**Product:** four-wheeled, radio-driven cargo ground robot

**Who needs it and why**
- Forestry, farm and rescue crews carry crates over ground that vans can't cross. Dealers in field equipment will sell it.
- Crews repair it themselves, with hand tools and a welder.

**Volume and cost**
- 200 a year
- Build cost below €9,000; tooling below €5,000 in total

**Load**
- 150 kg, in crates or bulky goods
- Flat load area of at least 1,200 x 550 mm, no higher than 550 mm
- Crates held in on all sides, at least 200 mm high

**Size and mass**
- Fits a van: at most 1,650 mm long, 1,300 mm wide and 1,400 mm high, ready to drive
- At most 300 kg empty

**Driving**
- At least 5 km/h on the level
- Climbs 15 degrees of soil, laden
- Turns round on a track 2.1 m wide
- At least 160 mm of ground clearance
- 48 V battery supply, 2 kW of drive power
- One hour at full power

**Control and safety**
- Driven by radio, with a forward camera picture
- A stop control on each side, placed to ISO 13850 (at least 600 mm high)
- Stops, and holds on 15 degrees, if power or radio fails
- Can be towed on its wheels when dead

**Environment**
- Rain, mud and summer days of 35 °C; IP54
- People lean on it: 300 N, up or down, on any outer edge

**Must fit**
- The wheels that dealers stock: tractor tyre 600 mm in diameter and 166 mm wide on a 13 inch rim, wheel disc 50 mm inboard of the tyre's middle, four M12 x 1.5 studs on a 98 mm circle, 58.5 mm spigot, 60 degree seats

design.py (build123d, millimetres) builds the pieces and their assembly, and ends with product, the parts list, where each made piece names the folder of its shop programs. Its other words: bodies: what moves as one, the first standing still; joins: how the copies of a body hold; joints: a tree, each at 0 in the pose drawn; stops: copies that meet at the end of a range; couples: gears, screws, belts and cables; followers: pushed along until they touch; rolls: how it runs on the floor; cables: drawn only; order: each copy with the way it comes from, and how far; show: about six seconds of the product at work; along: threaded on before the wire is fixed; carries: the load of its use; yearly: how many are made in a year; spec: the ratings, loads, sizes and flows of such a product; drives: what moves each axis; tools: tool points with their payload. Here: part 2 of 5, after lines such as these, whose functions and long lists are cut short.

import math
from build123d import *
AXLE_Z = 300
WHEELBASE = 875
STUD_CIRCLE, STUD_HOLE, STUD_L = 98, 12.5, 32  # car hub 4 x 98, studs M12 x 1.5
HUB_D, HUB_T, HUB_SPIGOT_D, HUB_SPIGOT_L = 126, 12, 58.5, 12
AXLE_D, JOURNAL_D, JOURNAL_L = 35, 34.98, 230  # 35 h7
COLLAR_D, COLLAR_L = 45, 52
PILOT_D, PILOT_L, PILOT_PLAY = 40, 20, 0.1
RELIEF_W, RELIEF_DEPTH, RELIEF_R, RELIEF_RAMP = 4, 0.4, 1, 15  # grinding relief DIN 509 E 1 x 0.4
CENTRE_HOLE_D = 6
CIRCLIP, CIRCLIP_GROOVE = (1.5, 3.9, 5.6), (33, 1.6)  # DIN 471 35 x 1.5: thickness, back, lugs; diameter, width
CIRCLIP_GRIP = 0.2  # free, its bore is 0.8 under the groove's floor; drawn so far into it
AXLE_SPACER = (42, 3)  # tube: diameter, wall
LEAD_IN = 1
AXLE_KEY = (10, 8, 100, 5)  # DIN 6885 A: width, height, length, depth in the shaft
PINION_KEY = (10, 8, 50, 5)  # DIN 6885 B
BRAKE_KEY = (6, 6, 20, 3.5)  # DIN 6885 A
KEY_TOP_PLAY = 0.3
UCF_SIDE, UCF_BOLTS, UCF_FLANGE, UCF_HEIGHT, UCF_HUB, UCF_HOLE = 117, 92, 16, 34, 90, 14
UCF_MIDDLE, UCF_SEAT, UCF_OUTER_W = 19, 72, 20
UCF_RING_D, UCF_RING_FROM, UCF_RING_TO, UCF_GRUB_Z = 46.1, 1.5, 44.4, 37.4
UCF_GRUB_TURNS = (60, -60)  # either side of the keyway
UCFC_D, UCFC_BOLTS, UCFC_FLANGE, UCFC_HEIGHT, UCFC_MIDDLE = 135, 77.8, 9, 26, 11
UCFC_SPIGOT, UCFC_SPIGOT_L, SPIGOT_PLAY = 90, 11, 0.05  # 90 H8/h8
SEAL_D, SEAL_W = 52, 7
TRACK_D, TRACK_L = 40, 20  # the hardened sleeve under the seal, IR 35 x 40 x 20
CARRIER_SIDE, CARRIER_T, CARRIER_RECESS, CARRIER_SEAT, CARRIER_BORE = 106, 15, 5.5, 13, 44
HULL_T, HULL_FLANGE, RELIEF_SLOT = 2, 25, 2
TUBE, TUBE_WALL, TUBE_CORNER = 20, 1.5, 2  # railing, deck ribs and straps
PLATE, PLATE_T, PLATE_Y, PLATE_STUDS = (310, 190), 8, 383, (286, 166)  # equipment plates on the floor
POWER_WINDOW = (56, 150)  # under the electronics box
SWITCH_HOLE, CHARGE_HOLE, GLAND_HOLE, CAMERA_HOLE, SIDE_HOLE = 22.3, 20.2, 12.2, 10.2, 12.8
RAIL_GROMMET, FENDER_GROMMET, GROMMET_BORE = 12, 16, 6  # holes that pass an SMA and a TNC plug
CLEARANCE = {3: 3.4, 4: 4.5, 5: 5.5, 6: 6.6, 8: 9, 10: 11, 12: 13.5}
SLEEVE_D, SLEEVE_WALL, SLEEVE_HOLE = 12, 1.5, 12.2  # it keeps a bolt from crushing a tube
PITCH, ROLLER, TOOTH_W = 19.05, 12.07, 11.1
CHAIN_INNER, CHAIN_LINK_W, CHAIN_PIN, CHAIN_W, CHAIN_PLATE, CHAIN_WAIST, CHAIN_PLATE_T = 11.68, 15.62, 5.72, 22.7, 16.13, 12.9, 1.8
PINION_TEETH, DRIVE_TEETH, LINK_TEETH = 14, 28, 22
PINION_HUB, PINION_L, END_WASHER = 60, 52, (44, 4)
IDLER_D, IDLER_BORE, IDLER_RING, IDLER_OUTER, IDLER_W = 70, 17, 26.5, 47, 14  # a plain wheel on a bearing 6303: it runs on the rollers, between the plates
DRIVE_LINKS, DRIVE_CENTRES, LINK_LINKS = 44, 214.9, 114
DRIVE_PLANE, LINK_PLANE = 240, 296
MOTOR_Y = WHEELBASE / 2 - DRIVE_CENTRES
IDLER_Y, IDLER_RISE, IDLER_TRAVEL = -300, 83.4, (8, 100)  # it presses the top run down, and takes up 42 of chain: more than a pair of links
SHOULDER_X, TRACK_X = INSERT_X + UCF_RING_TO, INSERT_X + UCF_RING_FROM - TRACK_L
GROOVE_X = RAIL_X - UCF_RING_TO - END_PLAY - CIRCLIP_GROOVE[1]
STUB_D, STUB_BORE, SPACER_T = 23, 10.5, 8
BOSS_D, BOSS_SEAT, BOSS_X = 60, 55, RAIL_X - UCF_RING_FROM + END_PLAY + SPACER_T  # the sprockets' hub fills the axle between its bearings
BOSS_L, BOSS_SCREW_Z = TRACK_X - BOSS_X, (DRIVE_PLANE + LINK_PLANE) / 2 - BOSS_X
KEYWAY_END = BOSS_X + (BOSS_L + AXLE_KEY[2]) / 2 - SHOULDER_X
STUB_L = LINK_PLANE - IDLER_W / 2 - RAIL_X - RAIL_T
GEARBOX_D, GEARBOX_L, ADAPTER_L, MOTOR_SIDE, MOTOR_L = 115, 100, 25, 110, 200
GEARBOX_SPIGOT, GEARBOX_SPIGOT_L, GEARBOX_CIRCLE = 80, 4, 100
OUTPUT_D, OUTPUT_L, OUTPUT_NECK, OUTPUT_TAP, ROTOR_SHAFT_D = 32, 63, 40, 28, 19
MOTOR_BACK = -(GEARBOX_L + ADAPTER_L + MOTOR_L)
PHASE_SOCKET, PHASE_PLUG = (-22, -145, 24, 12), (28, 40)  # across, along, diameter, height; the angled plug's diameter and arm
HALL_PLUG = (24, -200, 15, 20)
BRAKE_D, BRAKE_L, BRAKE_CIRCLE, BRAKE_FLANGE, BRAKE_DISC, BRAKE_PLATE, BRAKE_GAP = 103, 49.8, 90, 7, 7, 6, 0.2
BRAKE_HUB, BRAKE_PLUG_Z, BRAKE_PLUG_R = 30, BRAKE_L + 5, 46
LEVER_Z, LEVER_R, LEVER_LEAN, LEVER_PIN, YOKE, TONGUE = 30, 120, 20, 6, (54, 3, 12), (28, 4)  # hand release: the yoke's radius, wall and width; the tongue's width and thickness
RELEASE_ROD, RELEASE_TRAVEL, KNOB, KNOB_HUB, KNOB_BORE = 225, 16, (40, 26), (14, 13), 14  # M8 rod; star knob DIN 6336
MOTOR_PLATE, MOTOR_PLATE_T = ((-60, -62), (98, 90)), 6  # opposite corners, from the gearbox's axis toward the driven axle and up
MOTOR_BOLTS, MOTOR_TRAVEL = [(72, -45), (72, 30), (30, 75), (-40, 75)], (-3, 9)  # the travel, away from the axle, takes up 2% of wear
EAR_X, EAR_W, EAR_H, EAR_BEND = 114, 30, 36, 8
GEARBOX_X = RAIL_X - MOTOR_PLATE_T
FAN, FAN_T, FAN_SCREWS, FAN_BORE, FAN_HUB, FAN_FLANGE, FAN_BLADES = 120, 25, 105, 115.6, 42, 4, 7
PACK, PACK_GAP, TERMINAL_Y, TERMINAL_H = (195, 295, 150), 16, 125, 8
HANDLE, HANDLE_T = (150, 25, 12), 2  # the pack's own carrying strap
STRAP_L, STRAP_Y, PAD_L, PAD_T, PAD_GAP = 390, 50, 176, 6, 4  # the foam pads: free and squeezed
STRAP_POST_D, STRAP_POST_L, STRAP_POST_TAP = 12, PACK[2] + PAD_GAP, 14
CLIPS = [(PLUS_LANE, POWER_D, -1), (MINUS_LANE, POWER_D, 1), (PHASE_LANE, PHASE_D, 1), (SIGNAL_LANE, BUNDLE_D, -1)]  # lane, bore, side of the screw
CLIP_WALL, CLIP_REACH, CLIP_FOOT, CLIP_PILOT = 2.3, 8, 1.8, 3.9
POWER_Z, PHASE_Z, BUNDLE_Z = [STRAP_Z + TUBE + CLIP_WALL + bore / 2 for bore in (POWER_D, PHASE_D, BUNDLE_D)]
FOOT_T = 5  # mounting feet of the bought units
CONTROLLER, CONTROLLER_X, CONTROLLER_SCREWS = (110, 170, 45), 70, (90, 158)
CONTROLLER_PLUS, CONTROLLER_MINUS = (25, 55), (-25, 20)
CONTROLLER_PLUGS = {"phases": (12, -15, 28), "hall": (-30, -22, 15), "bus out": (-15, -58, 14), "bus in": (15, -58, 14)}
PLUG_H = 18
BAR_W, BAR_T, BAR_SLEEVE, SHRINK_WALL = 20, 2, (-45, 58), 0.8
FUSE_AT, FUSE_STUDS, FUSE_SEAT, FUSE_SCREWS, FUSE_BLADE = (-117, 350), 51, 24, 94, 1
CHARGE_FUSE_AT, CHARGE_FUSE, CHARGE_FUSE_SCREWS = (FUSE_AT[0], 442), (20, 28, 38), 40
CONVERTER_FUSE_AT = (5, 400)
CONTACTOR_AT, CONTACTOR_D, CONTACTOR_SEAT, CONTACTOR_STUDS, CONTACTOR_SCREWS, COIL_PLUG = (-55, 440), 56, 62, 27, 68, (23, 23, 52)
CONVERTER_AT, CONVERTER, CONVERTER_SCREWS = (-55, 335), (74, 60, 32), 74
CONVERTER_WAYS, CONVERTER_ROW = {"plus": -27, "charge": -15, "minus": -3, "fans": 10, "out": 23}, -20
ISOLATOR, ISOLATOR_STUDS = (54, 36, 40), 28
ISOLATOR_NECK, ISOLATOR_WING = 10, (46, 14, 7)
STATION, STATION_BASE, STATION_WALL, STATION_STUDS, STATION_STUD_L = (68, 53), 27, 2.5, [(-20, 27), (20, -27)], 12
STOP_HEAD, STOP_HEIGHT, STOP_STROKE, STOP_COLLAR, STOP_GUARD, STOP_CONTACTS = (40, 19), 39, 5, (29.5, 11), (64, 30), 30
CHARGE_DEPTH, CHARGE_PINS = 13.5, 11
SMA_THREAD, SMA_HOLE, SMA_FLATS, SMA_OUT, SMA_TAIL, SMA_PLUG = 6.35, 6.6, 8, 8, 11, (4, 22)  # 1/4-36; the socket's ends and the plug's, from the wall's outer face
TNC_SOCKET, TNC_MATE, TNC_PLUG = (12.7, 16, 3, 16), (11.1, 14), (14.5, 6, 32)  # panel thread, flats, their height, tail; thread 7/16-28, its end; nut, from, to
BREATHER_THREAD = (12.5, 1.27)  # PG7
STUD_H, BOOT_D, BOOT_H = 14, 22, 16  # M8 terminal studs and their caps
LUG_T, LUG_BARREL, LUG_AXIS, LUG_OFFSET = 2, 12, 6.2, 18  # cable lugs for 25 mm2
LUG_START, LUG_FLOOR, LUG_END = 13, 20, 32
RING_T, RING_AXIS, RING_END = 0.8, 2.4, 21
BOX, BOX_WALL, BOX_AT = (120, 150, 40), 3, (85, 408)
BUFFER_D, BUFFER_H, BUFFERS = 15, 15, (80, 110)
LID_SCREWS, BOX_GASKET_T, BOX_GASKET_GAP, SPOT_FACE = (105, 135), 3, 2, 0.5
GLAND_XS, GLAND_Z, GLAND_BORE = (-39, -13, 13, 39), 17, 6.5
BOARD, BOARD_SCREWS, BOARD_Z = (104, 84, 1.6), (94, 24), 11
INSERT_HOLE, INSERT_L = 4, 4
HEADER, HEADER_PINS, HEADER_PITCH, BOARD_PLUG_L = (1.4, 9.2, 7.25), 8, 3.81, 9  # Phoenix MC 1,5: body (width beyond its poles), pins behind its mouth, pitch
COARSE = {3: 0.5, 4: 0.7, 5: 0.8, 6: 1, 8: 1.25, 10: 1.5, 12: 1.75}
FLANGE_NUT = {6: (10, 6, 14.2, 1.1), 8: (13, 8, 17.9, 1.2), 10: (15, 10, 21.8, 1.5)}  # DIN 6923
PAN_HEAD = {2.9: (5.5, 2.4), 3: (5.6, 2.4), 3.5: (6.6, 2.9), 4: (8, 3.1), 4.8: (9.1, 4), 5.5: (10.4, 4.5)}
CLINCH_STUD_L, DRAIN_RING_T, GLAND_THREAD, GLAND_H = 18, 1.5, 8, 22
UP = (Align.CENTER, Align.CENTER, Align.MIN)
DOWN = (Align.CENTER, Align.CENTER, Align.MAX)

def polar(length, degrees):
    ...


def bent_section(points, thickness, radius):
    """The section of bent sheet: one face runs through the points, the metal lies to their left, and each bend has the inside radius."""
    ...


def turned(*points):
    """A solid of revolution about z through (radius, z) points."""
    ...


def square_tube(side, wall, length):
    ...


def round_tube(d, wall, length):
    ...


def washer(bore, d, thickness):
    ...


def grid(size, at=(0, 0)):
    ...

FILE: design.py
# ---- Axles: z is the axle, outward, and a keyway faces +x
def make_axle():
    """The shoulder that meets the outer bearing lies on z = 0. The keyway is open at the inner end, so that the key goes in after the sprockets."""
    top = COLLAR_L + PILOT_L
    with BuildPart() as axle:
        add(turned(*axle_outline(), (0, top), (0, -JOURNAL_L)))
        fillet(axle.edges().filter_by(GeomType.CIRCLE).sort_by_distance((0, 0, 0))[0], RELIEF_R)
        for z, align, tip in ((top, DOWN, (0, CENTRE_HOLE_D / 2)), (-JOURNAL_L, UP, (CENTRE_HOLE_D / 2, 0))):
            with Locations((0, 0, z)):
                Cone(*tip, CENTRE_HOLE_D / 2 / math.tan(math.radians(30)), align=align, mode=Mode.SUBTRACT)
        with BuildSketch(Plane.XY.offset(GROOVE_X - SHOULDER_X)):
            Circle(AXLE_D)
            Circle(CIRCLIP_GROOVE[0] / 2, mode=Mode.SUBTRACT)
        extrude(amount=CIRCLIP_GROOVE[1], mode=Mode.SUBTRACT)
        with BuildSketch(Plane.YZ.offset(AXLE_D / 2 - AXLE_KEY[3])):
            with Locations((0, KEYWAY_END - JOURNAL_L / 2)):
                SlotOverall(JOURNAL_L, AXLE_KEY[0], rotation=90)
        extrude(amount=AXLE_D, mode=Mode.SUBTRACT)
    return axle.part


def axle_outline():
    """From the inner end to the hub end."""
    r, pilot, top, relief = JOURNAL_D / 2, (PILOT_D - PILOT_PLAY) / 2, COLLAR_L + PILOT_L, JOURNAL_D / 2 - RELIEF_DEPTH
    ramp = RELIEF_DEPTH / math.tan(math.radians(RELIEF_RAMP))
    return [(r - LEAD_IN, -JOURNAL_L), (r, LEAD_IN - JOURNAL_L), (r, -RELIEF_W), (relief, ramp - RELIEF_W), (relief, 0), (COLLAR_D / 2 - LEAD_IN / 2, 0),
            (COLLAR_D / 2, LEAD_IN / 2), (COLLAR_D / 2, COLLAR_L), (pilot, COLLAR_L), (pilot, top - LEAD_IN), (pilot - LEAD_IN, top)]


def make_hub():
    """The face that carries the wheel lies on z = 0."""
    bore, rim, spigot = PILOT_D / 2, HUB_D / 2, HUB_SPIGOT_D / 2
    with BuildPart() as hub:
        add(turned((bore + LEAD_IN, -HUB_T), (rim - LEAD_IN, -HUB_T), (rim, LEAD_IN - HUB_T), (rim, -LEAD_IN), (rim - LEAD_IN, 0), (spigot, 0),
                   (spigot, HUB_SPIGOT_L - LEAD_IN), (spigot - LEAD_IN, HUB_SPIGOT_L), (bore, HUB_SPIGOT_L), (bore, LEAD_IN - HUB_T)))
        with PolarLocations(STUD_CIRCLE / 2, 4):
            Hole(STUD_HOLE / 2, HUB_T)
    return hub.part


def make_wheel_stud():
    """The knurl measures 12.8 over its crests and cuts into the hub; it is drawn as a plain seat"""
    knurl = STUD_HOLE / 2 + 0.02
    return turned((0, -5), (9, -5), (10, -4), (10, 0), (knurl, 0), (knurl, HUB_T - 4), (6, HUB_T - 3), (6, STUD_L - 1), (5, STUD_L), (0, STUD_L))


def make_seal_carrier():
    """The outer bearing's spigot centres it, and with it the lip seal. The face against the doubler lies on z = 0."""
    with BuildPart() as carrier:
        with BuildSketch():
            RectangleRounded(CARRIER_SIDE, CARRIER_SIDE, 14)
            Circle(CARRIER_BORE / 2, mode=Mode.SUBTRACT)
            with GridLocations(UCFC_BOLTS, UCFC_BOLTS, 2, 2):  # M12
                Circle(12 / 2, mode=Mode.SUBTRACT)
        extrude(amount=-CARRIER_T)
        for d, depth in ((UCFC_SPIGOT, CARRIER_RECESS), (SEAL_D, CARRIER_SEAT)):  # H8
            Cylinder(d / 2, depth, align=DOWN, mode=Mode.SUBTRACT)
            chamfer(carrier.edges().filter_by(GeomType.CIRCLE).filter_by(lambda e: abs(e.radius - d / 2) < 0.01).sort_by(Axis.Z)[-1], LEAD_IN / 2)
    return carrier.part


def make_seal_sleeve():
    """It is pushed into the seal on the bench, so that the axle and its keyway pass inside it and never meet the lips."""
    with BuildPart() as sleeve:
        add(round_tube(TRACK_D, (TRACK_D - AXLE_D) / 2, TRACK_L))
        chamfer(sleeve.edges().filter_by(GeomType.CIRCLE), LEAD_IN / 2)
    return sleeve.part


def make_axle_spacer():
    """It shuts the sprockets' hub and the key in against the inner bearing."""
    return round_tube(*AXLE_SPACER, SPACER_T)


def make_circlip():
    """It keeps the axle in if the bearings' grub screws slacken. The gap lies at -y."""
    (thickness, back, lugs), r, gap = CIRCLIP, CIRCLIP_GROOVE[0] / 2 - CIRCLIP_GRIP, 5
    with BuildPart() as ring:
        with BuildSketch():
            with Locations((0, 0.2 * back)):
                Circle(r + 0.8 * back)
            Rectangle(3 * gap, 2 * r, align=(Align.CENTER, Align.MAX))
            Circle(r + lugs, mode=Mode.INTERSECT)
            Circle(r, mode=Mode.SUBTRACT)
            Rectangle(gap, 2 * r, align=(Align.CENTER, Align.MAX), mode=Mode.SUBTRACT)
            with Locations(*[polar(r + lugs / 2, turn) for turn in (255, 285)]):
                Circle(gap / 4, mode=Mode.SUBTRACT)
        extrude(amount=thickness)
    return ring.part


def make_shaft_seal():
    """The dry side lies on z = 0. The lips are drawn as they sit on the sleeve, and the rubber case, 0.25 oversize, as it sits in its bore"""
    r, h, w = TRACK_D / 2, (SEAL_D - TRACK_D) / 2, SEAL_W
    case = [(0.93, 0), (1, 0.1), (1, 0.9), (0.93, 1), (0.76, 1), (0.72, 0.95), (0.72, 0.28)]
    lips = [(0.3, 0.28), (0.25, 0.42), (0.3, 0.56), (0.4, 0.62), (0.4, 0.85), (0.23, 0.95), (0, 0.74), (0, 0.7), (0.18, 0.3), (0.18, 0.18), (0, 0.1), (0, 0.04), (0.22, 0)]
    return turned(*[(r + a * h, b * w) for a, b in case], *[(r + a * w, b * w) for a, b in lips])


def make_bearing_housing():
    with BuildPart() as housing:
        with BuildSketch():
            RectangleRounded(UCF_SIDE, UCF_SIDE, (UCF_SIDE - UCF_BOLTS) / 2)
            with GridLocations(UCF_BOLTS, UCF_BOLTS, 2, 2):
                Circle(UCF_HOLE / 2, mode=Mode.SUBTRACT)
        extrude(amount=UCF_FLANGE)
        with Locations((0, 0, UCF_FLANGE)):
            Cone(UCF_HUB / 2 - 0.5, 0.46 * UCF_HUB, UCF_HEIGHT - UCF_FLANGE, align=UP)
        with Locations(Location((0, 0, (UCF_FLANGE + UCF_HEIGHT) / 2 + 1), (-90, 0, 0))):  # grease nipple
            Cylinder(3.5, UCF_HUB / 2 + 4, align=UP)
            Cylinder(2.2, UCF_HUB / 2 + 8, align=UP)
        with Locations((0, 0, UCF_MIDDLE)):
            Sphere(UCF_SEAT / 2 + 0.05, mode=Mode.SUBTRACT)
        Cylinder(0.42 * UCF_SIDE, 0.7 * UCF_FLANGE, mode=Mode.SUBTRACT)
    return housing.part


def make_piloted_housing():
    spigot = (UCFC_SPIGOT - SPIGOT_PLAY) / 2
    with BuildPart() as housing:
        add(turned((0, -1), (spigot - 7, -1), (spigot - 7, -UCFC_SPIGOT_L), (spigot - LEAD_IN, -UCFC_SPIGOT_L), (spigot, LEAD_IN - UCFC_SPIGOT_L), (spigot, 0),
                   (UCFC_D / 2, 0), (UCFC_D / 2, UCFC_FLANGE), (UCF_HUB / 2 - 0.5, UCFC_FLANGE), (0.46 * UCF_HUB, UCFC_HEIGHT), (0, UCFC_HEIGHT)))
        with GridLocations(UCFC_BOLTS, UCFC_BOLTS, 2, 2):
            Hole(UCF_HOLE / 2)
        with Locations(Location((0, 0, (UCFC_FLANGE + UCFC_HEIGHT) / 2 + 1), (-90, 0, 0))):  # grease nipple
            Cylinder(3.5, UCF_HUB / 2 + 4, align=UP)
            Cylinder(2.2, UCF_HUB / 2 + 8, align=UP)
        with Locations((0, 0, UCFC_MIDDLE)):
            Sphere(UCF_SEAT / 2 + 0.05, mode=Mode.SUBTRACT)
    return housing.part


def make_bearing_outer_ring():
    with BuildPart() as ring:
        with Locations((0, 0, UCF_MIDDLE)):
            Sphere(UCF_SEAT / 2)
            Cylinder(UCF_SEAT, UCF_OUTER_W, mode=Mode.INTERSECT)
            Cylinder(UCF_RING_D / 2 + 0.05, UCF_OUTER_W, mode=Mode.SUBTRACT)
            with Locations((0, 0, -UCF_OUTER_W / 2), (0, 0, UCF_OUTER_W / 2)):
                Cylinder(0.2 * UCF_RING_D + 0.3 * UCF_SEAT, 2.4, mode=Mode.SUBTRACT)
    return ring.part


def radial(turn, r, z):
    """A screw's place whose shank points at the z axis from radius r."""
    return Rot(0, 0, turn) * Pos(r, 0, z) * Rot(0, 90, 0)


def make_bearing_inner_ring():
    with BuildPart() as ring:
        with Locations((0, 0, UCF_RING_FROM)):
            add(round_tube(UCF_RING_D, (UCF_RING_D - AXLE_D) / 2, UCF_RING_TO - UCF_RING_FROM))
        chamfer(ring.edges().filter_by(GeomType.CIRCLE), 0.6)
        with Locations(*[radial(turn, 0, UCF_GRUB_Z) for turn in UCF_GRUB_TURNS]):
            Cylinder(8 / 2, UCF_RING_D, align=UP, mode=Mode.SUBTRACT)
    return ring.part


def make_key(size, outline=SlotOverall):
    """It lies along z, its underside on x = 0."""
    with BuildPart() as key:
        with BuildSketch(Plane.YZ):
            outline(size[2], size[0], rotation=90)
        extrude(amount=size[1])
        chamfer(key.faces().sort_by(Axis.X)[0].edges() + key.faces().sort_by(Axis.X)[-1].edges(), 0.4)
    return key.part


# ---- Chain drives
def pitch_radius(teeth):
    return PITCH / 2 / math.sin(math.pi / teeth)


def toothed_disc(teeth):
    """ISO 606 teeth about z = 0, a gap facing +x."""
    p, seat, flank = pitch_radius(teeth), 0.505 * ROLLER, 0.12 * ROLLER * (teeth + 2)
    tips, span = p + 0.2 * PITCH, 70 - 45 / teeth
    end, centre = Vector(p, 0) + polar(seat, 180 - span), Vector(p, 0) + polar(seat + flank, 180 - span)
    turn = math.atan2(centre.Y, centre.X) - math.acos((centre.length ** 2 + (tips + 0.3) ** 2 - flank ** 2) / (2 * centre.length * (tips + 0.3)))
    tip = polar(tips + 0.3, math.degrees(turn))
    with BuildSketch() as gap:
        with BuildLine():
            ThreePointArc(end, (p - seat, 0), (end.X, -end.Y))
            for way in (1, -1):
                RadiusArc((end.X, way * end.Y), (tip.X, way * tip.Y), -way * flank)
            Polyline(tip, (tips + 2, tip.Y), (tips + 2, -tip.Y), (tip.X, -tip.Y))
        make_face()
    with BuildPart() as disc:
        with BuildSketch():
            Circle(tips)
            with PolarLocations(0, teeth):
                add(gap.sketch, mode=Mode.SUBTRACT)
        extrude(amount=TOOTH_W / 2, both=True)
    return disc.part


def keyed_bore(bore, key, length):
    """What is cut out of a hub that stands on z = 0: the bore with its lead-ins, and the keyway along +x."""
    r, lead = bore / 2, LEAD_IN / 2
    with BuildPart() as cut:
        add(turned((0, 0), (r + lead, 0), (r, lead), (r, length - lead), (r + lead, length), (0, length)))
        Box(r - key[3] + key[1] + KEY_TOP_PLAY, key[0], length, align=(Align.MIN, Align.CENTER, Align.MIN))
    return cut.part


def make_pinion():
    """Its hub stands out on both sides of the teeth."""
    with BuildPart() as pinion:
        Cylinder(PINION_HUB / 2, PINION_L)
        chamfer(pinion.edges().filter_by(GeomType.CIRCLE), LEAD_IN)
        add(toothed_disc(PINION_TEETH))
        with Locations((0, 0, -PINION_L / 2)):
            add(keyed_bore(OUTPUT_D, PINION_KEY, PINION_L), mode=Mode.SUBTRACT)
    return pinion.part


def make_sprocket(teeth):
    with BuildPart() as wheel:
        add(toothed_disc(teeth))
        Hole(BOSS_SEAT / 2)
    return wheel.part


def boss_outline():
    """From the inboard end: the drive sprocket's seat, the collar between the sprockets, the link sprocket's seat."""
    seat, first, last = (BOSS_SEAT - PILOT_PLAY) / 2, DRIVE_PLANE + TOOTH_W / 2 - BOSS_X, LINK_PLANE - TOOTH_W / 2 - BOSS_X
    return [(seat - LEAD_IN, 0), (seat, LEAD_IN), (seat, first), (BOSS_D / 2, first), (BOSS_D / 2, last), (seat, last), (seat, BOSS_L - LEAD_IN), (seat - LEAD_IN, BOSS_L)]


def make_sprocket_hub():
    """With an M8 set screw on the key and one at +y."""
    with BuildPart() as hub:
        add(turned((0, 0), *boss_outline(), (0, BOSS_L)))
        add(keyed_bore(AXLE_D, AXLE_KEY, BOSS_L), mode=Mode.SUBTRACT)
        with Locations(*[radial(turn, 0, BOSS_SCREW_Z) for turn in (0, 90)]):
            Cylinder(8 / 2, BOSS_D, align=UP, mode=Mode.SUBTRACT)
    return hub.part


def make_idler():
    with BuildPart() as idler:
        Cylinder(IDLER_D / 2, TOOTH_W)
        chamfer(idler.edges().filter_by(GeomType.CIRCLE), LEAD_IN / 2)
        Cylinder(IDLER_OUTER / 2, IDLER_W)
        Cylinder(IDLER_RING / 2 + 0.05, IDLER_W, mode=Mode.SUBTRACT)
    return idler.part


def make_idler_ring():
    return round_tube(IDLER_RING, (IDLER_RING - IDLER_BORE) / 2, IDLER_W)


def stub_outline():
    """From the foot on the rail to the journal's end, which stops short so that the spacer clamps the bearing's inner ring."""
    foot, seat, top = STUB_D / 2, IDLER_BORE / 2 - 0.01, STUB_L + IDLER_W - 0.5
    return [(foot, 0), (foot, STUB_L), (seat, STUB_L), (seat, top - 0.5), (seat - 0.5, top)]


def make_idler_stub():
    outline = stub_outline()
    return turned(*outline, (STUB_BORE / 2, outline[-1][1]), (STUB_BORE / 2, 0))


def make_idler_spacer():
    return round_tube(STUB_D, (STUB_D - STUB_BORE) / 2, SPACER_T)


def lay_chain(wheels, links, turn):
    """The links of a chain that runs clockwise round the wheels (x, y, pitch radius; negative for one outside the loop), the first with a gap at the angle turn, and the angle of a gap of each wheel."""
    centres, radii = [Vector(x, y) for x, y, _ in wheels], [r for *_, r in wheels]
    count, leave, per_link = len(wheels), [], [2 * math.degrees(math.asin(PITCH / 2 / r)) for r in radii]
    for k in range(count):
        span = centres[(k + 1) % count] - centres[k]
        leave.append(math.degrees(math.atan2(span.Y, span.X) + math.acos((radii[k] - radii[(k + 1) % count]) / span.length)))
    stretches, starts, total = [], [], 0
    for k in range(count):
        wrap = (leave[k - 1] - leave[k]) % math.copysign(360, radii[k]) / per_link[k]
        a, b = (centres[i % count] + polar(radii[i % count], leave[k]) for i in (k, k + 1))
        stretches += [(total, lambda s, k=k: centres[k] + polar(radii[k], leave[k - 1] - s * per_link[k])), (total + wrap, lambda s, a=a, b=b: a + (b - a).normalized() * s * PITCH)]
        starts.append(total)
        total += wrap + (b - a).length / PITCH
    step, first = total / links, (leave[-1] - turn) / per_link[0] % 1
    pins = [next(at(s - start) for start, at in stretches[::-1] if s >= start) for s in ((first + k * step) % total for k in range(links))]
    gaps = [leave[k - 1] - (first - starts[k]) % step * per_link[k] for k in range(count)]
    return [Location((p + q) / 2, (0, 0, math.degrees(math.atan2(q.Y - p.Y, q.X - p.X)))) for p, q in zip(pins, pins[1:] + pins[:1])], gaps


def nearest_gap(gap, teeth, angle):
    return gap + round((angle - gap) * teeth / 360) * 360 / teeth


KEY_UP = 90
PINION_R, DRIVE_R, LINK_R = [pitch_radius(teeth) for teeth in (PINION_TEETH, DRIVE_TEETH, LINK_TEETH)]
DRIVE_CHAIN, (_, PINION_GAP) = lay_chain([(WHEELBASE / 2, 0, DRIVE_R), (MOTOR_Y, 0, PINION_R)], DRIVE_LINKS, KEY_UP)
LINK_CHAIN, (_, LINKED_GAP, _) = lay_chain([(WHEELBASE / 2, 0, LINK_R), (-WHEELBASE / 2, 0, LINK_R), (IDLER_Y, IDLER_RISE, -(IDLER_D + ROLLER) / 2)], LINK_LINKS, KEY_UP)
PINION_TURN, LINKED_TURN = nearest_gap(PINION_GAP, PINION_TEETH, KEY_UP), nearest_gap(LINKED_GAP, LINK_TEETH, KEY_UP)


def link_plate():
    with BuildSketch() as plate:
        SlotCenterToCenter(PITCH, CHAIN_PLATE)
        with GridLocations(0, CHAIN_WAIST + PITCH, 1, 2):
            Circle(PITCH / 2, mode=Mode.SUBTRACT)
    return plate.sketch


def make_chain(places):
    """Inner links with their rollers and outer links with their pins, in turn. It is set with 2% of sag, and drawn taut"""
    with BuildPart() as inner:
        extrude(link_plate(), amount=CHAIN_LINK_W / 2, both=True)
        Box(3 * PITCH, 2 * CHAIN_PLATE, CHAIN_INNER, mode=Mode.SUBTRACT)
        with GridLocations(PITCH, 0, 2, 1):
            Cylinder(ROLLER / 2, CHAIN_INNER)
            Cylinder(CHAIN_PIN / 2 + 0.04, CHAIN_W, mode=Mode.SUBTRACT)
    with BuildPart() as outer:
        extrude(link_plate(), amount=CHAIN_LINK_W / 2 + CHAIN_PLATE_T, both=True)
        Box(3 * PITCH, 2 * CHAIN_PLATE, CHAIN_LINK_W + 0.1, mode=Mode.SUBTRACT)
        with GridLocations(PITCH, 0, 2, 1):
            Cylinder(CHAIN_PIN / 2, CHAIN_W)
    return Part(Compound([(inner, outer)[k % 2].part.solid().moved(place) for k, place in enumerate(places)]).wrapped)


# ---- Gearmotor: its mounting face lies on z = 0, its shaft points along +z, and +y is up
def make_motor_plate():
    """Its bolts lie above the gearbox and toward the axle, where weight and chain lift it off the rail. The jack screw pushes on its ear."""
    (near, foot), (far, top) = MOTOR_PLATE
    with BuildPart() as plate:
        with BuildSketch() as outline:
            Polygon((near, foot), (far, foot), (far, top), (near, top), align=None)
            fillet(outline.vertices().sort_by_distance((far, top))[1:], 8)
            Circle(GEARBOX_SPIGOT / 2 + 0.2, mode=Mode.SUBTRACT)
            with PolarLocations(GEARBOX_CIRCLE / 2, 4, start_angle=45):
                Circle(CLEARANCE[10] / 2, mode=Mode.SUBTRACT)
            with Locations(*[(x + sum(MOTOR_TRAVEL) / 2, y) for x, y in MOTOR_BOLTS]):  # slots that tension the drive chain
                SlotCenterToCenter(MOTOR_TRAVEL[1] - MOTOR_TRAVEL[0], CLEARANCE[12], mode=Mode.SUBTRACT)
        extrude(amount=MOTOR_PLATE_T)
        with BuildSketch(Plane.XZ.offset(-top)):
            add(bent_section([(EAR_X, MOTOR_PLATE_T - EAR_H), (EAR_X, MOTOR_PLATE_T), (far, MOTOR_PLATE_T)], MOTOR_PLATE_T, EAR_BEND))
        extrude(amount=EAR_W)
    return plate.part


def motor_frame(inset=0):
    with BuildSketch() as frame:
        Rectangle(MOTOR_SIDE - 2 * inset, MOTOR_SIDE - 2 * inset)
        chamfer(frame.vertices(), 13 + 2 * inset)
    return frame.sketch


def make_gearbox():
    r, back, neck = GEARBOX_D / 2, -GEARBOX_L - ADAPTER_L, OUTPUT_NECK / 2 + 0.05
    with BuildPart() as case:
        add(turned((0, -GEARBOX_L), (r, -GEARBOX_L), (r, -1), (r - 1, 0), (GEARBOX_SPIGOT / 2, 0), (GEARBOX_SPIGOT / 2, GEARBOX_SPIGOT_L - 0.5), (GEARBOX_SPIGOT / 2 - 0.5, GEARBOX_SPIGOT_L), (0, GEARBOX_SPIGOT_L)))
        with BuildSketch(Plane.XY.offset(back)):
            add(motor_frame())
        extrude(amount=ADAPTER_L)
        add(turned((0, back), (21, back), (21, 6 - GEARBOX_L), (46, 6 - GEARBOX_L), (46, -36), (neck, -36), (neck, GEARBOX_SPIGOT_L), (0, GEARBOX_SPIGOT_L)), mode=Mode.SUBTRACT)
        with PolarLocations(GEARBOX_CIRCLE / 2, 4, start_angle=45):  # M10
            Cylinder(10 / 2, 18, align=DOWN, mode=Mode.SUBTRACT)
    return case.part


PINION_Z = DRIVE_PLANE - GEARBOX_X
PINION_SHOULDER = PINION_Z - PINION_L / 2
PINION_KEY_Z = OUTPUT_L - PINION_KEY[2] / 2
BRAKE_KEY_Z = MOTOR_BACK - BRAKE_FLANGE - BRAKE_KEY[2] / 2


def make_gearbox_output():
    """The shaft with the planet carrier behind it. It ends short of the pinion's hub, so that the end screw clamps the hub to the shoulder."""
    r, neck = OUTPUT_D / 2 - 0.005, OUTPUT_NECK / 2
    with BuildPart() as output:
        add(turned((0, -64), (44, -64), (44, -36.1), (neck, -36.1), (neck, PINION_SHOULDER), (r, PINION_SHOULDER), (r, OUTPUT_L - 1), (r - 1, OUTPUT_L), (0, OUTPUT_L)))
        with BuildSketch(Plane.YZ.offset(OUTPUT_D / 2 - PINION_KEY[3])):
            with Locations((0, PINION_KEY_Z)):
                Rectangle(PINION_KEY[0], PINION_KEY[2])
        extrude(amount=OUTPUT_D, mode=Mode.SUBTRACT)
        with Locations((0, 0, OUTPUT_L)):  # M12
            Hole(12 / 2, OUTPUT_TAP)
    return output.part


BRAKE_SCREW_TURNS = (30, 150, 270)


def on_motor(socket):
    return Location((socket[0], MOTOR_SIDE / 2, socket[1]), (-90, 0, 0))


def make_motor():
    front = MOTOR_BACK + MOTOR_L
    with BuildPart() as case:
        with BuildSketch(Plane.XY.offset(MOTOR_BACK)):
            add(motor_frame())
        extrude(amount=MOTOR_L)
        with Locations((0, 0, MOTOR_BACK + MOTOR_L / 2 - 8)):  # cooling grooves
            with GridLocations(MOTOR_SIDE, 12, 2, 6):
                Box(5, 6, MOTOR_L - 56, mode=Mode.SUBTRACT)
        with Locations((0, 0, MOTOR_BACK + 18)):
            Cylinder(50, MOTOR_L - 36, align=UP, mode=Mode.SUBTRACT)
        with Locations((0, 0, front)):
            Cylinder(ROTOR_SHAFT_D / 2 + 0.05, MOTOR_L, align=DOWN, mode=Mode.SUBTRACT)
        with Locations(*[(*tuple(polar(BRAKE_CIRCLE / 2, turn))[:2], MOTOR_BACK) for turn in BRAKE_SCREW_TURNS]):  # M5
            Cylinder(5 / 2, 14, align=UP, mode=Mode.SUBTRACT)
        with Locations(on_motor(PHASE_SOCKET)):  # keyed sockets, the smaller one with its plug
            Cylinder(PHASE_SOCKET[2] / 2, PHASE_SOCKET[3], align=UP)
        with Locations(on_motor(HALL_PLUG)):
            add(round_plug(*HALL_PLUG[2:]))
    return case.part


def round_plug(d, h):
    return turned((0, 0), (d / 2 - 1.5, 0), (d / 2 - 1.5, 3), (d / 2, 3), (d / 2, 0.6 * h), (d / 2 - 1.5, 0.65 * h), (d / 2 - 3, h), (0, h))


def make_motor_plug():
    """It stands on the motor, over the socket, and its cable leaves along -y at the height of the clips."""
    (d, arm), bend = PHASE_PLUG, PHASE_Z - AXLE_Z - MOTOR_SIDE / 2
    with BuildPart() as plug:
        Cylinder(d / 2, bend + d / 2 - 1, align=UP)
        chamfer(plug.edges().group_by(Axis.Z)[-1], 1)
        with Locations(Location((0, 0, bend), (90, 0, 0))):
            Cylinder(d / 2 - 3, arm, align=UP)
        Cylinder(PHASE_SOCKET[2] / 2, PHASE_SOCKET[3] + 1, align=UP, mode=Mode.SUBTRACT)
    return plug.part


def make_motor_stator():
    """The laminated stack with its end windings."""
    a, b = MOTOR_BACK + 22, MOTOR_BACK + MOTOR_L - 22
    return turned((30.5, a + 14), (34, a + 14), (34, a), (46, a), (46, a + 14), (50, a + 14), (50, b - 14), (46, b - 14), (46, b), (34, b), (34, b - 14), (30.5, b - 14))


def make_motor_rotor():
    """Shaft and magnets, with the sun gear's stage in front and the brake's seat behind."""
    r, a, b, tail = ROTOR_SHAFT_D / 2 - 0.005, MOTOR_BACK + 18.1, MOTOR_BACK + MOTOR_L - 18.1, MOTOR_BACK - 32
    with BuildPart() as rotor:
        add(turned((0, tail), (r - 0.5, tail), (r, tail + 0.5), (r, a), (13, a), (13, a + 18), (30, a + 18), (30, b - 18), (13, b - 18), (13, b), (r, b),
                   (r, -GEARBOX_L - 20), (19, -GEARBOX_L - 20), (19, -GEARBOX_L), (10, -GEARBOX_L), (10, -64.5), (0, -64.5)))
        with BuildSketch(Plane.YZ.offset(ROTOR_SHAFT_D / 2 - BRAKE_KEY[3])):
            with Locations((0, BRAKE_KEY_Z)):
                SlotOverall(BRAKE_KEY[2], BRAKE_KEY[0], rotation=90)
        extrude(amount=ROTOR_SHAFT_D, mode=Mode.SUBTRACT)
    return rotor.part


BRAKE_SCREWS = [tuple(polar(BRAKE_CIRCLE / 2, turn))[:2] for turn in BRAKE_SCREW_TURNS]
LEVER_PIVOT = Location((0, 0, LEVER_Z), (0, 0, -LEVER_LEAN))


def make_brake():
    """Flange, spacer sleeves and coil body, with the plug behind and the pins of the hand release at its sides."""
    low = BRAKE_FLANGE + BRAKE_DISC + BRAKE_PLATE + BRAKE_GAP
    with BuildPart() as brake:
        with Locations((0, 0, low)):
            Cylinder(BRAKE_D / 2, BRAKE_L - low, align=UP)
        chamfer(brake.edges().group_by(Axis.Z)[-1], 1)
        Cylinder(BRAKE_D / 2, BRAKE_FLANGE, align=UP)
        with Locations(*BRAKE_SCREWS):
            Cylinder(4.5, low + 1, align=UP)
            Cylinder(5.3 / 2, BRAKE_L, align=UP, mode=Mode.SUBTRACT)
        with Locations((0, BRAKE_PLUG_R - 8, BRAKE_PLUG_Z)):
            Box(16, 16, 10)
        with Locations(LEVER_PIVOT * Rot(0, 90, 0)):
            Cylinder(LEVER_PIN / 2 - 0.05, 2 * (YOKE[0] + YOKE[1] + 1))
            Cylinder(LEVER_PIN / 2 + 1.5, 2 * YOKE[0] - 0.6)
        Cylinder(BRAKE_HUB / 2 + 0.5, BRAKE_L, align=UP, mode=Mode.SUBTRACT)
    return brake.part


def make_brake_lever():
    """The hand release rocks about x. Pushed toward the motor, it draws the armature off the disc; the brake's springs return it."""
    r, wall, width = YOKE
    with BuildPart() as lever:
        Box(TONGUE[0], LEVER_R + 12, TONGUE[1], align=(Align.CENTER, Align.MIN, Align.CENTER))
        Cylinder(r + wall, width)
        Cylinder(r, width, mode=Mode.SUBTRACT)
        split(bisect_by=Plane.XZ.offset(LEVER_PIN), keep=Keep.BOTTOM)
        Cylinder(LEVER_PIN / 2, 3 * r, rotation=(0, 90, 0), mode=Mode.SUBTRACT)
    return lever.part


def make_star_knob():
    """Its hub's face lies on z = 0. The steel bush is drawn as one with it"""
    d, h = KNOB
    with BuildPart() as knob:
        with BuildSketch(Plane.XY.offset(KNOB_HUB[1])) as star:
            Circle(d / 2)
            with PolarLocations(0.56 * d, 7):
                Circle(0.15 * d, mode=Mode.SUBTRACT)
            fillet(star.vertices(), 0.06 * d)
        extrude(amount=h - KNOB_HUB[1])
        fillet(knob.edges().group_by(Axis.Z)[-1], 2)
        Cylinder(KNOB_HUB[0] / 2, KNOB_HUB[1], align=UP)
        Cylinder(8 / 2, KNOB_BORE, align=UP, mode=Mode.SUBTRACT)
    return knob.part

def make_brake_armature():
    with BuildPart() as plate:
        with BuildSketch(Plane.XY.offset(BRAKE_FLANGE + BRAKE_DISC)):
            Circle(BRAKE_D / 2 - 0.5)
            Circle(BRAKE_HUB / 2 + 0.5, mode=Mode.SUBTRACT)
            with Locations(*BRAKE_SCREWS):
                Circle(4.7, mode=Mode.SUBTRACT)
        extrude(amount=BRAKE_PLATE)
    return plate.part


def make_brake_disc():
    with BuildPart() as disc:
        with Locations((0, 0, BRAKE_FLANGE)):
            Cylinder(BRAKE_CIRCLE / 2 - 5.5, BRAKE_DISC, align=UP)
            Cylinder(BRAKE_HUB / 2, BRAKE_KEY[2], align=UP)
            Cylinder(ROTOR_SHAFT_D / 2, BRAKE_KEY[2], align=UP, mode=Mode.SUBTRACT)
            Box(ROTOR_SHAFT_D / 2 - BRAKE_KEY[3] + BRAKE_KEY[1] + KEY_TOP_PLAY, BRAKE_KEY[0], BRAKE_KEY[2], align=(Align.MIN, Align.CENTER, Align.MIN), mode=Mode.SUBTRACT)
    return disc.part


def make_fan_frame():
    """The air leaves past the struts, which lie on z = 0."""
    with BuildPart() as frame:
        with BuildSketch(Plane.XY, Plane.XY.offset(FAN_T - FAN_FLANGE)):
            RectangleRounded(FAN, FAN, 6)
            with GridLocations(FAN_SCREWS, FAN_SCREWS, 2, 2):
                Circle(4.3 / 2, mode=Mode.SUBTRACT)
        extrude(amount=FAN_FLANGE)
        Cylinder(FAN / 2 - 0.2, FAN_T, align=UP)
        Hole(FAN_BORE / 2)
        with BuildSketch():
            Circle(FAN_HUB / 2)
            for turn in (0, 90):
                Rectangle(FAN_BORE + 1, 4.4, rotation=turn)
        extrude(amount=FAN_FLANGE)
        Cylinder(FAN_HUB / 2 - 6, FAN_T - 6, align=UP)  # its motor
    return frame.part


def make_fan_rotor():
    low, high = FAN_FLANGE + 0.2, FAN_T - 0.5
    with BuildPart(mode=Mode.PRIVATE) as blade:
        for r, lean in ((FAN_HUB / 2 - 3, 48), (FAN_BORE / 2 - 4.5, 28)):
            with BuildSketch(Plane((r, 0, (low + high) / 2), x_dir=(0, 1, 0), z_dir=(1, 0, 0))):
                Rectangle(0.8 * (high - low) / math.sin(math.radians(lean)), 1.3, rotation=lean)
        loft()
    with BuildPart() as rotor:
        with Locations((0, 0, low)):
            Cylinder(FAN_HUB / 2, high - low, align=UP)
        with PolarLocations(0, FAN_BLADES):
            add(blade.part)
        Cylinder(FAN_HUB / 2 - 5.9, FAN_T - 5.9, align=UP, mode=Mode.SUBTRACT)
    return rotor.part


# ---- Supply and electrics
def terminal(d, height):
    """An insulated boss with an M8 stud."""
    return turned((0, 0), (d / 2, 0), (d / 2, height), (4, height), (4, height + STUD_H - 0.7), (3.3, height + STUD_H), (0, height + STUD_H))


def make_battery():
    """Plus lies at -y. The carrying strap lies across its middle, between the two hold-down straps."""
    (span, width, rise), top = HANDLE, PACK[2]
    with BuildPart() as pack:
        with BuildSketch():
            RectangleRounded(*PACK[:2], 8)
        extrude(amount=PACK[2])
        chamfer(pack.edges().group_by(Axis.Z)[0] + pack.edges().group_by(Axis.Z)[-1], 3)
        with Locations((0, -TERMINAL_Y, PACK[2]), (0, TERMINAL_Y, PACK[2])):
            add(terminal(22, TERMINAL_H))
        with BuildSketch(Plane.XZ):
            add(bent_section([(span / 2, top - HANDLE_T), (span / 3, top + rise), (-span / 3, top + rise), (-span / 2, top - HANDLE_T)], HANDLE_T, 20))
        extrude(amount=width / 2, both=True)
    return pack.part


def clip_screw_x(lane, bore, side):
    return lane + side * (bore / 2 + CLIP_REACH)


def make_battery_strap():
    """Along x, its underside on z = 0."""
    with BuildPart() as strap:
        with Locations(Location((0, 0, TUBE / 2), (0, 90, 0))):
            add(square_tube(TUBE, TUBE_WALL, STRAP_L))
        Hole(CLEARANCE[6] / 2)
        with Locations((0, 0, TUBE)):
            Hole(SLEEVE_HOLE / 2, TUBE / 2)
        with Locations(*[(clip_screw_x(*clip), 0, TUBE) for clip in CLIPS]):
            Hole(CLIP_PILOT / 2, TUBE / 2)
    return strap.part


def make_strap_pad():
    with BuildPart() as pad:
        with BuildSketch():
            RectangleRounded(PAD_L, TUBE - 2 * TUBE_CORNER, 2)
        extrude(amount=PAD_T)
    return pad.part


def make_strap_post():
    """It stands between the packs. The strap is bolted tight on it, which sets the squeeze of the pads."""
    with BuildPart() as post:
        Cylinder(STRAP_POST_D / 2, STRAP_POST_L, align=UP)
        with Locations((0, 0, STRAP_POST_L)):
            Hole(6 / 2, STRAP_POST_TAP)  # M6
            Hole((6 - COARSE[6]) / 2, STRAP_POST_TAP + 3 * COARSE[6])
    return post.part


def make_clip(bore):
    """A rubber-lined P-clip: the cable runs along y, and the screw lies at +x."""
    r, screw = bore / 2 + CLIP_WALL, bore / 2 + CLIP_REACH
    with BuildPart() as clip:
        with BuildSketch(Plane.XZ):
            with Locations((0, r)):
                Circle(r)
            with Locations((-1, 0)):
                Rectangle(screw + 7, CLIP_FOOT, align=(Align.MIN, Align.MIN))
            with Locations((0, r)):
                Circle(bore / 2, mode=Mode.SUBTRACT)
        extrude(amount=6, both=True)
        with Locations((screw, 0)):
            Hole(5.3 / 2, CLIP_FOOT)
    return clip.part


CONTROLLERS = [(CONTROLLER_X, -PLATE_Y), (-CONTROLLER_X, -PLATE_Y)]  # right, left
CONTROLLER_FIXINGS = [spot for at in CONTROLLERS for spot in grid(CONTROLLER_SCREWS, at)]
POWER_FIXINGS = [(at[0] + way * dx / 2, at[1] + way * dy / 2) for at, dx, dy in ((FUSE_AT, 0, FUSE_SCREWS), (CHARGE_FUSE_AT, 0, CHARGE_FUSE_SCREWS), (CONVERTER_FUSE_AT, 0, CHARGE_FUSE_SCREWS),
                 (CONTACTOR_AT, CONTACTOR_SCREWS, 0), (CONVERTER_AT, 0, CONVERTER_SCREWS)) for way in (-1, 1)]
BUFFER_FIXINGS = grid(BUFFERS, BOX_AT)
HEAT_PLATE_TAPS = [(5, x, y + PLATE_Y) for x, y in CONTROLLER_FIXINGS]
POWER_PLATE_TAPS = [(5, x, y - PLATE_Y) for x, y in POWER_FIXINGS] + [(4, x, y - PLATE_Y) for x, y in BUFFER_FIXINGS]


def equipment_plate(taps):
    """It lies in heat paste on the hull's floor, which takes the heat away."""
    with BuildPart() as plate:
        with BuildSketch():
            RectangleRounded(*PLATE, 10)
            with GridLocations(*PLATE_STUDS, 2, 2):
                Circle(CLEARANCE[6] / 2, mode=Mode.SUBTRACT)
            for d, x, y in taps:
                with Locations((x, y)):
                    Circle(d / 2, mode=Mode.SUBTRACT)
        extrude(amount=PLATE_T)
    return plate.part


def make_heat_plate():
    return equipment_plate(HEAT_PLATE_TAPS)


def make_power_plate():
    with BuildPart() as plate:
        add(equipment_plate(POWER_PLATE_TAPS))
        with BuildSketch():
            with Locations((BOX_AT[0], 0)):
                RectangleRounded(*POWER_WINDOW, 10)
        extrude(amount=PLATE_T, mode=Mode.SUBTRACT)
    return plate.part


def make_controller():
    w, l, h = CONTROLLER
    with BuildPart() as case:
        with BuildSketch():
            RectangleRounded(w, l, 5)
            with GridLocations(*CONTROLLER_SCREWS, 2, 2):
                Circle(CLEARANCE[5] / 2, mode=Mode.SUBTRACT)
        extrude(amount=FOOT_T)
        Box(w - 2, l - 26, h, align=UP)
        with Locations((0, 0, FOOT_T)):  # fins
            with GridLocations(w, 10, 2, 14):
                Box(20, 6, h, align=UP, mode=Mode.SUBTRACT)
        with Locations((*CONTROLLER_PLUS, h), (*CONTROLLER_MINUS, h)):
            add(terminal(20, TERMINAL_H))
        for x, y, d in CONTROLLER_PLUGS.values():
            with Locations((x, y, h)):
                add(round_plug(d, PLUG_H))
    return case.part


def make_bus_bar():
    with BuildPart() as bar:
        with BuildSketch():
            SlotCenterToCenter(2 * CONTROLLER_X, BAR_W)
            with GridLocations(2 * CONTROLLER_X, 0, 2, 1):
                Circle(CLEARANCE[8] / 2, mode=Mode.SUBTRACT)
        extrude(amount=BAR_T)
    return bar.part


def make_bar_sleeve():
    """Shrunk on, from one terminal to the other."""
    with BuildPart() as sleeve:
        with BuildSketch(Plane.YZ.offset(BAR_SLEEVE[0])):
            with Locations((0, BAR_T / 2)):
                RectangleRounded(BAR_W + 2 * SHRINK_WALL, BAR_T + 2 * SHRINK_WALL, SHRINK_WALL)
                Rectangle(BAR_W, BAR_T, mode=Mode.SUBTRACT)
        extrude(amount=BAR_SLEEVE[1] - BAR_SLEEVE[0])
    return sleeve.part


def make_terminal_cap():
    """It is pushed over nut and stud, grips the nut's flange and covers the lug's palm."""
    r, grip = BOOT_D / 2, FLANGE_NUT[8][2] / 2 - 0.25
    return turned((grip, 0), (r, 0), (r, 2), (grip + 0.5, BOOT_H - 1), (grip - 0.5, BOOT_H), (0, BOOT_H), (0, STUD_H), (grip - 1.2, STUD_H), (grip, 2))


def mounting_foot(pitch, width):
    """Along x, with two M5 clearance holes."""
    with BuildPart() as foot:
        with BuildSketch():
            RectangleRounded(pitch + 14, width, 5)
            with GridLocations(pitch, 0, 2, 1):
                Circle(CLEARANCE[5] / 2, mode=Mode.SUBTRACT)
        extrude(amount=FOOT_T)
    return foot.part


def make_fuse_holder():
    with BuildPart() as holder:
        add(mounting_foot(FUSE_SCREWS, 32), rotation=(0, 0, 90))
        Box(30, FUSE_STUDS + 24, 14, align=UP)
        with GridLocations(0, FUSE_STUDS, 1, 2):
            add(terminal(20, FUSE_SEAT))
    return holder.part


def make_fuse():
    with BuildPart() as fuse:
        with BuildSketch():
            RectangleRounded(16, FUSE_STUDS + 17, 2)
            with GridLocations(0, FUSE_STUDS, 1, 2):
                Circle(8.6 / 2, mode=Mode.SUBTRACT)
        extrude(amount=FUSE_BLADE)
        Box(19, 28, 10)
    return fuse.part


def make_charge_fuse():
    """A holder with a terminal in each end, and the blade under a cap."""
    with BuildPart() as holder:
        add(mounting_foot(CHARGE_FUSE_SCREWS, CHARGE_FUSE[0] - 2), rotation=(0, 0, 90))
        Box(*CHARGE_FUSE, align=UP)
        with Locations((0, 0, CHARGE_FUSE[2])):
            Box(11, 24, 10, align=UP)
    return holder.part


def make_contactor():
    with BuildPart() as contactor:
        Cylinder(CONTACTOR_D / 2, CONTACTOR_SEAT - TERMINAL_H, align=UP)
        chamfer(contactor.edges().group_by(Axis.Z)[-1], 2)
        add(mounting_foot(CONTACTOR_SCREWS, 24))
        with Locations((0, 0, CONTACTOR_SEAT - TERMINAL_H)):
            with GridLocations(0, CONTACTOR_STUDS, 1, 2):
                add(terminal(20, TERMINAL_H))
        with Locations(COIL_PLUG):
            Box(14, 14, 18, align=DOWN)
        with Locations(Location((0, 1 - CONTACTOR_D / 2, 44), (0, 90, 0))):  # precharge resistor
            Cylinder(3.5, 36)
    return contactor.part


def make_converter():
    w, l, h = CONVERTER
    with BuildPart() as converter:
        add(mounting_foot(CONVERTER_SCREWS, 24), rotation=(0, 0, 90))
        Box(w, l, h, align=UP)
        with Locations((0, l / 4, h)):  # fins
            with GridLocations(8, 0, 8, 1):
                Box(4, l / 2 + 10, 12, mode=Mode.SUBTRACT)
        with Locations(*[(x, CONVERTER_ROW, h) for x in CONVERTER_WAYS.values()]):
            Box(10, 12, 10, align=UP)
    return converter.part


# Panel parts: the panel's outer face lies on z = 0, and the hull's inside at -z.
def make_isolator():
    w, h, depth = ISOLATOR
    with BuildPart() as switch:
        with BuildSketch(Plane.XY.offset(-HULL_T)):
            RectangleRounded(w, h, 12)
        extrude(amount=TERMINAL_H - depth)
        with Locations(Location((0, 0, TERMINAL_H - depth - HULL_T), (180, 0, 0))):
            with GridLocations(ISOLATOR_STUDS, 0, 2, 1):
                add(terminal(20, TERMINAL_H))
        with Locations((0, 0, -HULL_T)):
            Cylinder(22 / 2, HULL_T + ISOLATOR_NECK, align=UP)
        Cylinder(6.05, ISOLATOR_NECK, align=UP, mode=Mode.SUBTRACT)
    return switch.part


def make_isolator_key():
    w, h, t = ISOLATOR_WING
    with BuildPart() as key:
        Cylinder(6, ISOLATOR_NECK + 4, align=UP)
        with BuildSketch(Plane.XZ):
            with Locations((0, ISOLATOR_NECK + 2 + h / 2)):
                RectangleRounded(w, h, 5)
        extrude(amount=t / 2, both=True)
    return key.part


def make_panel_nut(d, flats, height):
    with BuildPart() as nut:
        with BuildSketch():
            RegularPolygon(flats / 2, 6, major_radius=False)
            Circle(d / 2, mode=Mode.SUBTRACT)
        extrude(amount=height)
    return nut.part


def station_shell(start, end, floor):
    """Half of the stop station's box; its floor lies at the start (1) or at the end (-1)."""
    side = STATION[0]
    with BuildPart() as shell:
        with BuildSketch(Plane.XY.offset(start)):
            RectangleRounded(side, side, 5)
        extrude(amount=end - start)
        with BuildSketch(Plane.XY.offset(start + floor * STATION_WALL)):
            RectangleRounded(side - 2 * STATION_WALL, side - 2 * STATION_WALL, 3)
        extrude(amount=end - start, mode=Mode.SUBTRACT)
    return shell.part


STATION_ENTRY = Location((0, -STATION[0] / 2, STATION_BASE / 2), (90, 0, 0))


def make_stop_box():
    with BuildPart() as box:
        add(station_shell(0, STATION_BASE, 1))
        with Locations(*STATION_STUDS):
            Hole(CLEARANCE[4] / 2)
        with Locations(STATION_ENTRY):
            Hole(GLAND_HOLE / 2, STATION_WALL)
    return box.part


def make_stop_body():
    """The station's lid, with the guard ring, the button's collar and the two contacts under it."""
    side, top = STATION
    with BuildPart() as body:
        add(station_shell(STATION_BASE, top, -1))
        with Locations((0, 0, top)):
            add(round_tube(STOP_GUARD[0], 3, STOP_GUARD[1]))
            with Locations((0, 0, STOP_GUARD[1])):  # gaps for the fingers that turn the head
                Box(side, 0.8 * STOP_HEAD[0], 1.7 * STOP_GUARD[1], mode=Mode.SUBTRACT)
            add(washer(18.1, *STOP_COLLAR))
            Box(STOP_CONTACTS, STOP_CONTACTS, top - 3 * STATION_WALL, align=DOWN)
            with GridLocations(side - 13, side - 13, 2, 2):  # sunk lid screws
                Hole(3, 1.5)
    return body.part


def make_stop_head():
    with BuildPart() as head:
        with Locations((0, 0, STATION[1] + STOP_HEIGHT)):
            Cylinder(STOP_HEAD[0] / 2, STOP_HEAD[1], align=DOWN)
            fillet(head.edges().group_by(Axis.Z)[-1], 9)
            Cylinder(9, STOP_HEIGHT - STOP_STROKE, align=DOWN)
    return head.part


def make_charge_socket():
    """Its flange lies behind the panel. The contacts are live, so they are sockets sunk in the insert."""
    with BuildPart() as socket:
        add(turned((0, -10.5), (10, -10.5), (10, -4.5), (12, -4.5), (12, -HULL_T), (10, -HULL_T), (10, 11), (8.8, 11), (8.8, 1), (7.8, 1), (7.8, 10), (0, 10)))
        with GridLocations(CHARGE_PINS, 0, 2, 1):
            Cylinder(1.25, CHARGE_DEPTH, align=DOWN)
            Cylinder(1.4, 10, align=UP, mode=Mode.SUBTRACT)
    return socket.part


def make_charge_cap():
    return turned((10, 5), (12, 5), (12, 13), (11, 14), (0, 14), (0, 11), (10, 11))


def make_gland():
    with BuildPart() as gland:
        add(turned((0, -GLAND_THREAD), (6, -GLAND_THREAD), (6, 5.5), (8.2, 5.5), (8.2, GLAND_H - 5), (6, GLAND_H), (0, GLAND_H)))
        with BuildSketch():
            RegularPolygon(7.5, 6, major_radius=False)
        extrude(amount=3.5)
        Hole(GLAND_BORE / 2)
    return gland.part


def make_breather():
    r = BREATHER_THREAD[0] / 2
    with BuildPart() as breather:
        add(turned((0, 2), (3, 2), (3, -GLAND_THREAD), (r, -GLAND_THREAD), (r, 3.5), (7.2, 3.5), (7.2, 6.5), (6, 7.5), (0, 7.5)))
        add(make_panel_nut(11, 17, 3.5))
    return breather.part


def make_antenna_socket():
    thread, flats, height, tail = TNC_SOCKET
    with BuildPart() as socket:
        add(turned((0, -tail), (2.5, -tail), (2.5, -9), (thread / 2, -9), (thread / 2, height), (TNC_MATE[0] / 2, height), (TNC_MATE[0] / 2, TNC_MATE[1]), (0, TNC_MATE[1])))
        add(make_panel_nut(thread - 1, flats, height))
    return socket.part


def make_antenna_plug():
    d, start, end = TNC_PLUG
    return turned((TNC_MATE[0] / 2, start), (d / 2, start), (d / 2, start + 12), (5, start + 12), (5, end - 9), (2.6, end - 9), (2.6, end), (0, end), (0, TNC_MATE[1] + 0.5), (TNC_MATE[0] / 2, TNC_MATE[1] + 0.5))


def make_circular_socket(socket):
    thread, tail, flange, height, mate = socket
    return turned((0, -tail), (thread / 2, -tail), (thread / 2, 0), (flange / 2, 0), (flange / 2, height), (mate / 2, height), (mate / 2, height - 7), (0, height - 7))


def make_circular_plug(socket, sizes):
    """As it sits in the socket; the lead leaves along -y."""
    (d, bend, arm), seat, r = sizes, socket[3], socket[4] / 2
    with BuildPart() as plug:
        add(turned((0, seat - 6.5), (r, seat - 6.5), (r, seat), (r + 1, seat), (r + 1, seat + 4.5), (d / 2, seat + 4.5), (d / 2, bend + d / 2 - 1), (d / 2 - 1, bend + d / 2), (0, bend + d / 2)))
        with Locations(Location((0, 0, bend), (90, 0, 0))):
            Cylinder(d / 2 - 0.8, arm, align=UP)
    return plug.part


def make_radio_socket():
    """Its flange lies inside the electronics box."""
    r = SMA_THREAD / 2
    with BuildPart() as socket:
        add(turned((0, -SMA_TAIL), (1.5, -SMA_TAIL), (1.5, -BOX_WALL), (r, -BOX_WALL), (r, SMA_OUT), (0, SMA_OUT)))
        with BuildSketch(Plane.XY.offset(-BOX_WALL)):
            RegularPolygon(SMA_FLATS / 2 + 1, 6, major_radius=False)
        extrude(amount=-2)
    return socket.part


def make_radio_plug():
    start, end = SMA_PLUG
    with BuildPart() as plug:
        with BuildSketch(Plane.XY.offset(start)):
            RegularPolygon(SMA_FLATS / 2, 6, major_radius=False)
        extrude(amount=SMA_FLATS)
        Cylinder(2.2, end, align=UP)
        Cylinder(SMA_THREAD / 2, SMA_OUT + 0.5, align=UP, mode=Mode.SUBTRACT)
    return plug.part


def make_grommet(hole, panel, way=GROMMET_BORE):
    """The panel lies from z = 0 down."""
    r, bore = hole / 2, way / 2
    return turned((bore, 2), (r + 1.5, 2), (r + 2, 1), (r + 2, 0), (r, 0), (r, -panel), (r + 1.2, -panel), (r + 1.2, -panel - 0.5), (r - 0.5, -panel - 2), (bore, -panel - 2))


def lug_palm(reach):
    with BuildPart() as palm:
        with BuildSketch():
            Circle(8)
            Rectangle(reach, LUG_BARREL, align=(Align.MIN, Align.CENTER))
            Circle(8.4 / 2, mode=Mode.SUBTRACT)
        extrude(amount=LUG_T)
    return palm.part


def lug_barrel():
    return turned((0, 0), (LUG_BARREL / 2 - 1, 0), (LUG_BARREL / 2, 2), (LUG_BARREL / 2, LUG_END - LUG_START), (5.1, LUG_END - LUG_START), (5.1, LUG_FLOOR - LUG_START), (0, LUG_FLOOR - LUG_START))


def make_lug():
    """The cable leaves along +x."""
    with BuildPart() as lug:
        add(lug_palm(18))
        with Locations(Location((LUG_START, 0, LUG_AXIS), (0, 90, 0))):
            add(lug_barrel())
    return lug.part


def make_angled_lug():
    """The cable leaves along +z."""
    with BuildPart() as lug:
        add(lug_palm(LUG_OFFSET + 5.5))
        with Locations((LUG_OFFSET, 0, LUG_T)):
            add(lug_barrel())
    return lug.part


def make_ring_terminal():
    with BuildPart() as ring:
        with BuildSketch():
            Circle(7)
            Rectangle(14, 3.4, align=(Align.MIN, Align.CENTER))
            Circle(8.4 / 2, mode=Mode.SUBTRACT)
        extrude(amount=RING_T)
        with Locations(Location((12, 0, RING_AXIS), (0, 90, 0))):
            Cylinder(2.3, RING_END - 12, align=UP)
    return ring.part


GLAND_SEATS = [Location((x, way * BOX[1] / 2, GLAND_Z), (-90 * way, 0, 0)) for way, row in ((-1, GLAND_XS[:3]), (1, GLAND_XS)) for x in row]  # near wall, far wall
RADIO_SEAT = Location((GLAND_XS[3], -BOX[1] / 2, GLAND_Z), (90, 0, 0))


def make_electronics_box():
    w, l, h = BOX
    with BuildPart() as box:
        with BuildSketch():
            RectangleRounded(w, l, 2 + BOX_WALL)
        extrude(amount=h)
        with BuildSketch(Plane.XY.offset(BOX_WALL)):
            RectangleRounded(w - 2 * BOX_WALL, l - 2 * BOX_WALL, 2)
        extrude(amount=h, mode=Mode.SUBTRACT)
        with GridLocations(*LID_SCREWS, 2, 2):  # posts that stop the lid on its gasket
            Box(10, 10, h, align=UP)
            Cylinder(4.25, h + BOX_GASKET_GAP, align=UP)
        with GridLocations(*BOARD_SCREWS, 2, 2):
            Cylinder(4.5, BOARD_Z, align=UP)
        with GridLocations(GLAND_XS[2] + GLAND_XS[3], BOARD[1] - 4, 2, 2):  # props under the board's sockets
            Box(4, 4, BOARD_Z, align=UP)
        with Locations(*[(x, y, h + BOX_GASKET_GAP) for x, y in grid(LID_SCREWS)], *[(x, y, BOARD_Z) for x, y in grid(BOARD_SCREWS)]):
            Cylinder(INSERT_HOLE / 2, INSERT_L + 3, align=DOWN, mode=Mode.SUBTRACT)
        with GridLocations(*BUFFERS, 2, 2):
            Hole(CLEARANCE[4] / 2, BOX_WALL)
            with Locations((0, 0, BOX_WALL)):
                Hole(PAN_HEAD[4][0] / 2 + 0.5, SPOT_FACE)
        with Locations(*GLAND_SEATS):
            Hole(GLAND_HOLE / 2, BOX_WALL)
        with Locations(RADIO_SEAT):
            Hole(SMA_HOLE / 2, BOX_WALL)
    return box.part


def make_box_lid():
    with BuildPart() as lid:
        with BuildSketch():
            RectangleRounded(*BOX[:2], 2 + BOX_WALL)
            with GridLocations(*LID_SCREWS, 2, 2):
                Circle(CLEARANCE[3] / 2, mode=Mode.SUBTRACT)
        extrude(amount=BOX_WALL)
    return lid.part


def make_box_gasket():
    with BuildPart() as gasket:
        with BuildSketch():
            RectangleRounded(*BOX[:2], 2 + BOX_WALL)
            RectangleRounded(BOX[0] - 2 * BOX_WALL, BOX[1] - 2 * BOX_WALL, 2, mode=Mode.SUBTRACT)
        extrude(amount=BOX_GASKET_T)
    return gasket.part


# The board's sockets, each opposite a gland: name, x, and the edge that it faces. The receiver takes the eighth place.
BOARD_SOCKETS = [("right brake", GLAND_XS[0], -1), ("left brake", GLAND_XS[1], -1), ("bus", GLAND_XS[2], -1),
                 ("coil", GLAND_XS[0], 1), ("supply", GLAND_XS[1], 1), ("stop", GLAND_XS[2], 1), ("camera", GLAND_XS[3], 1)]


def make_control_board():
    with BuildPart() as board:
        with BuildSketch():
            RectangleRounded(*BOARD[:2], 2)
            with GridLocations(*BOARD_SCREWS, 2, 2):
                Circle(3.2 / 2, mode=Mode.SUBTRACT)
        extrude(amount=BOARD[2])
    return board.part


def make_board_socket(poles):
    """Its mouth lies on y = 0 and faces -y."""
    width = poles * HEADER_PITCH
    with BuildPart() as socket:
        Box(width + HEADER[0], *HEADER[1:], align=(Align.CENTER, Align.MIN, Align.MIN))
        with Locations((0, 0, 1)):
            Box(width, 6.5, HEADER[2] - 2, align=(Align.CENTER, Align.MIN, Align.MIN), mode=Mode.SUBTRACT)
    return socket.part
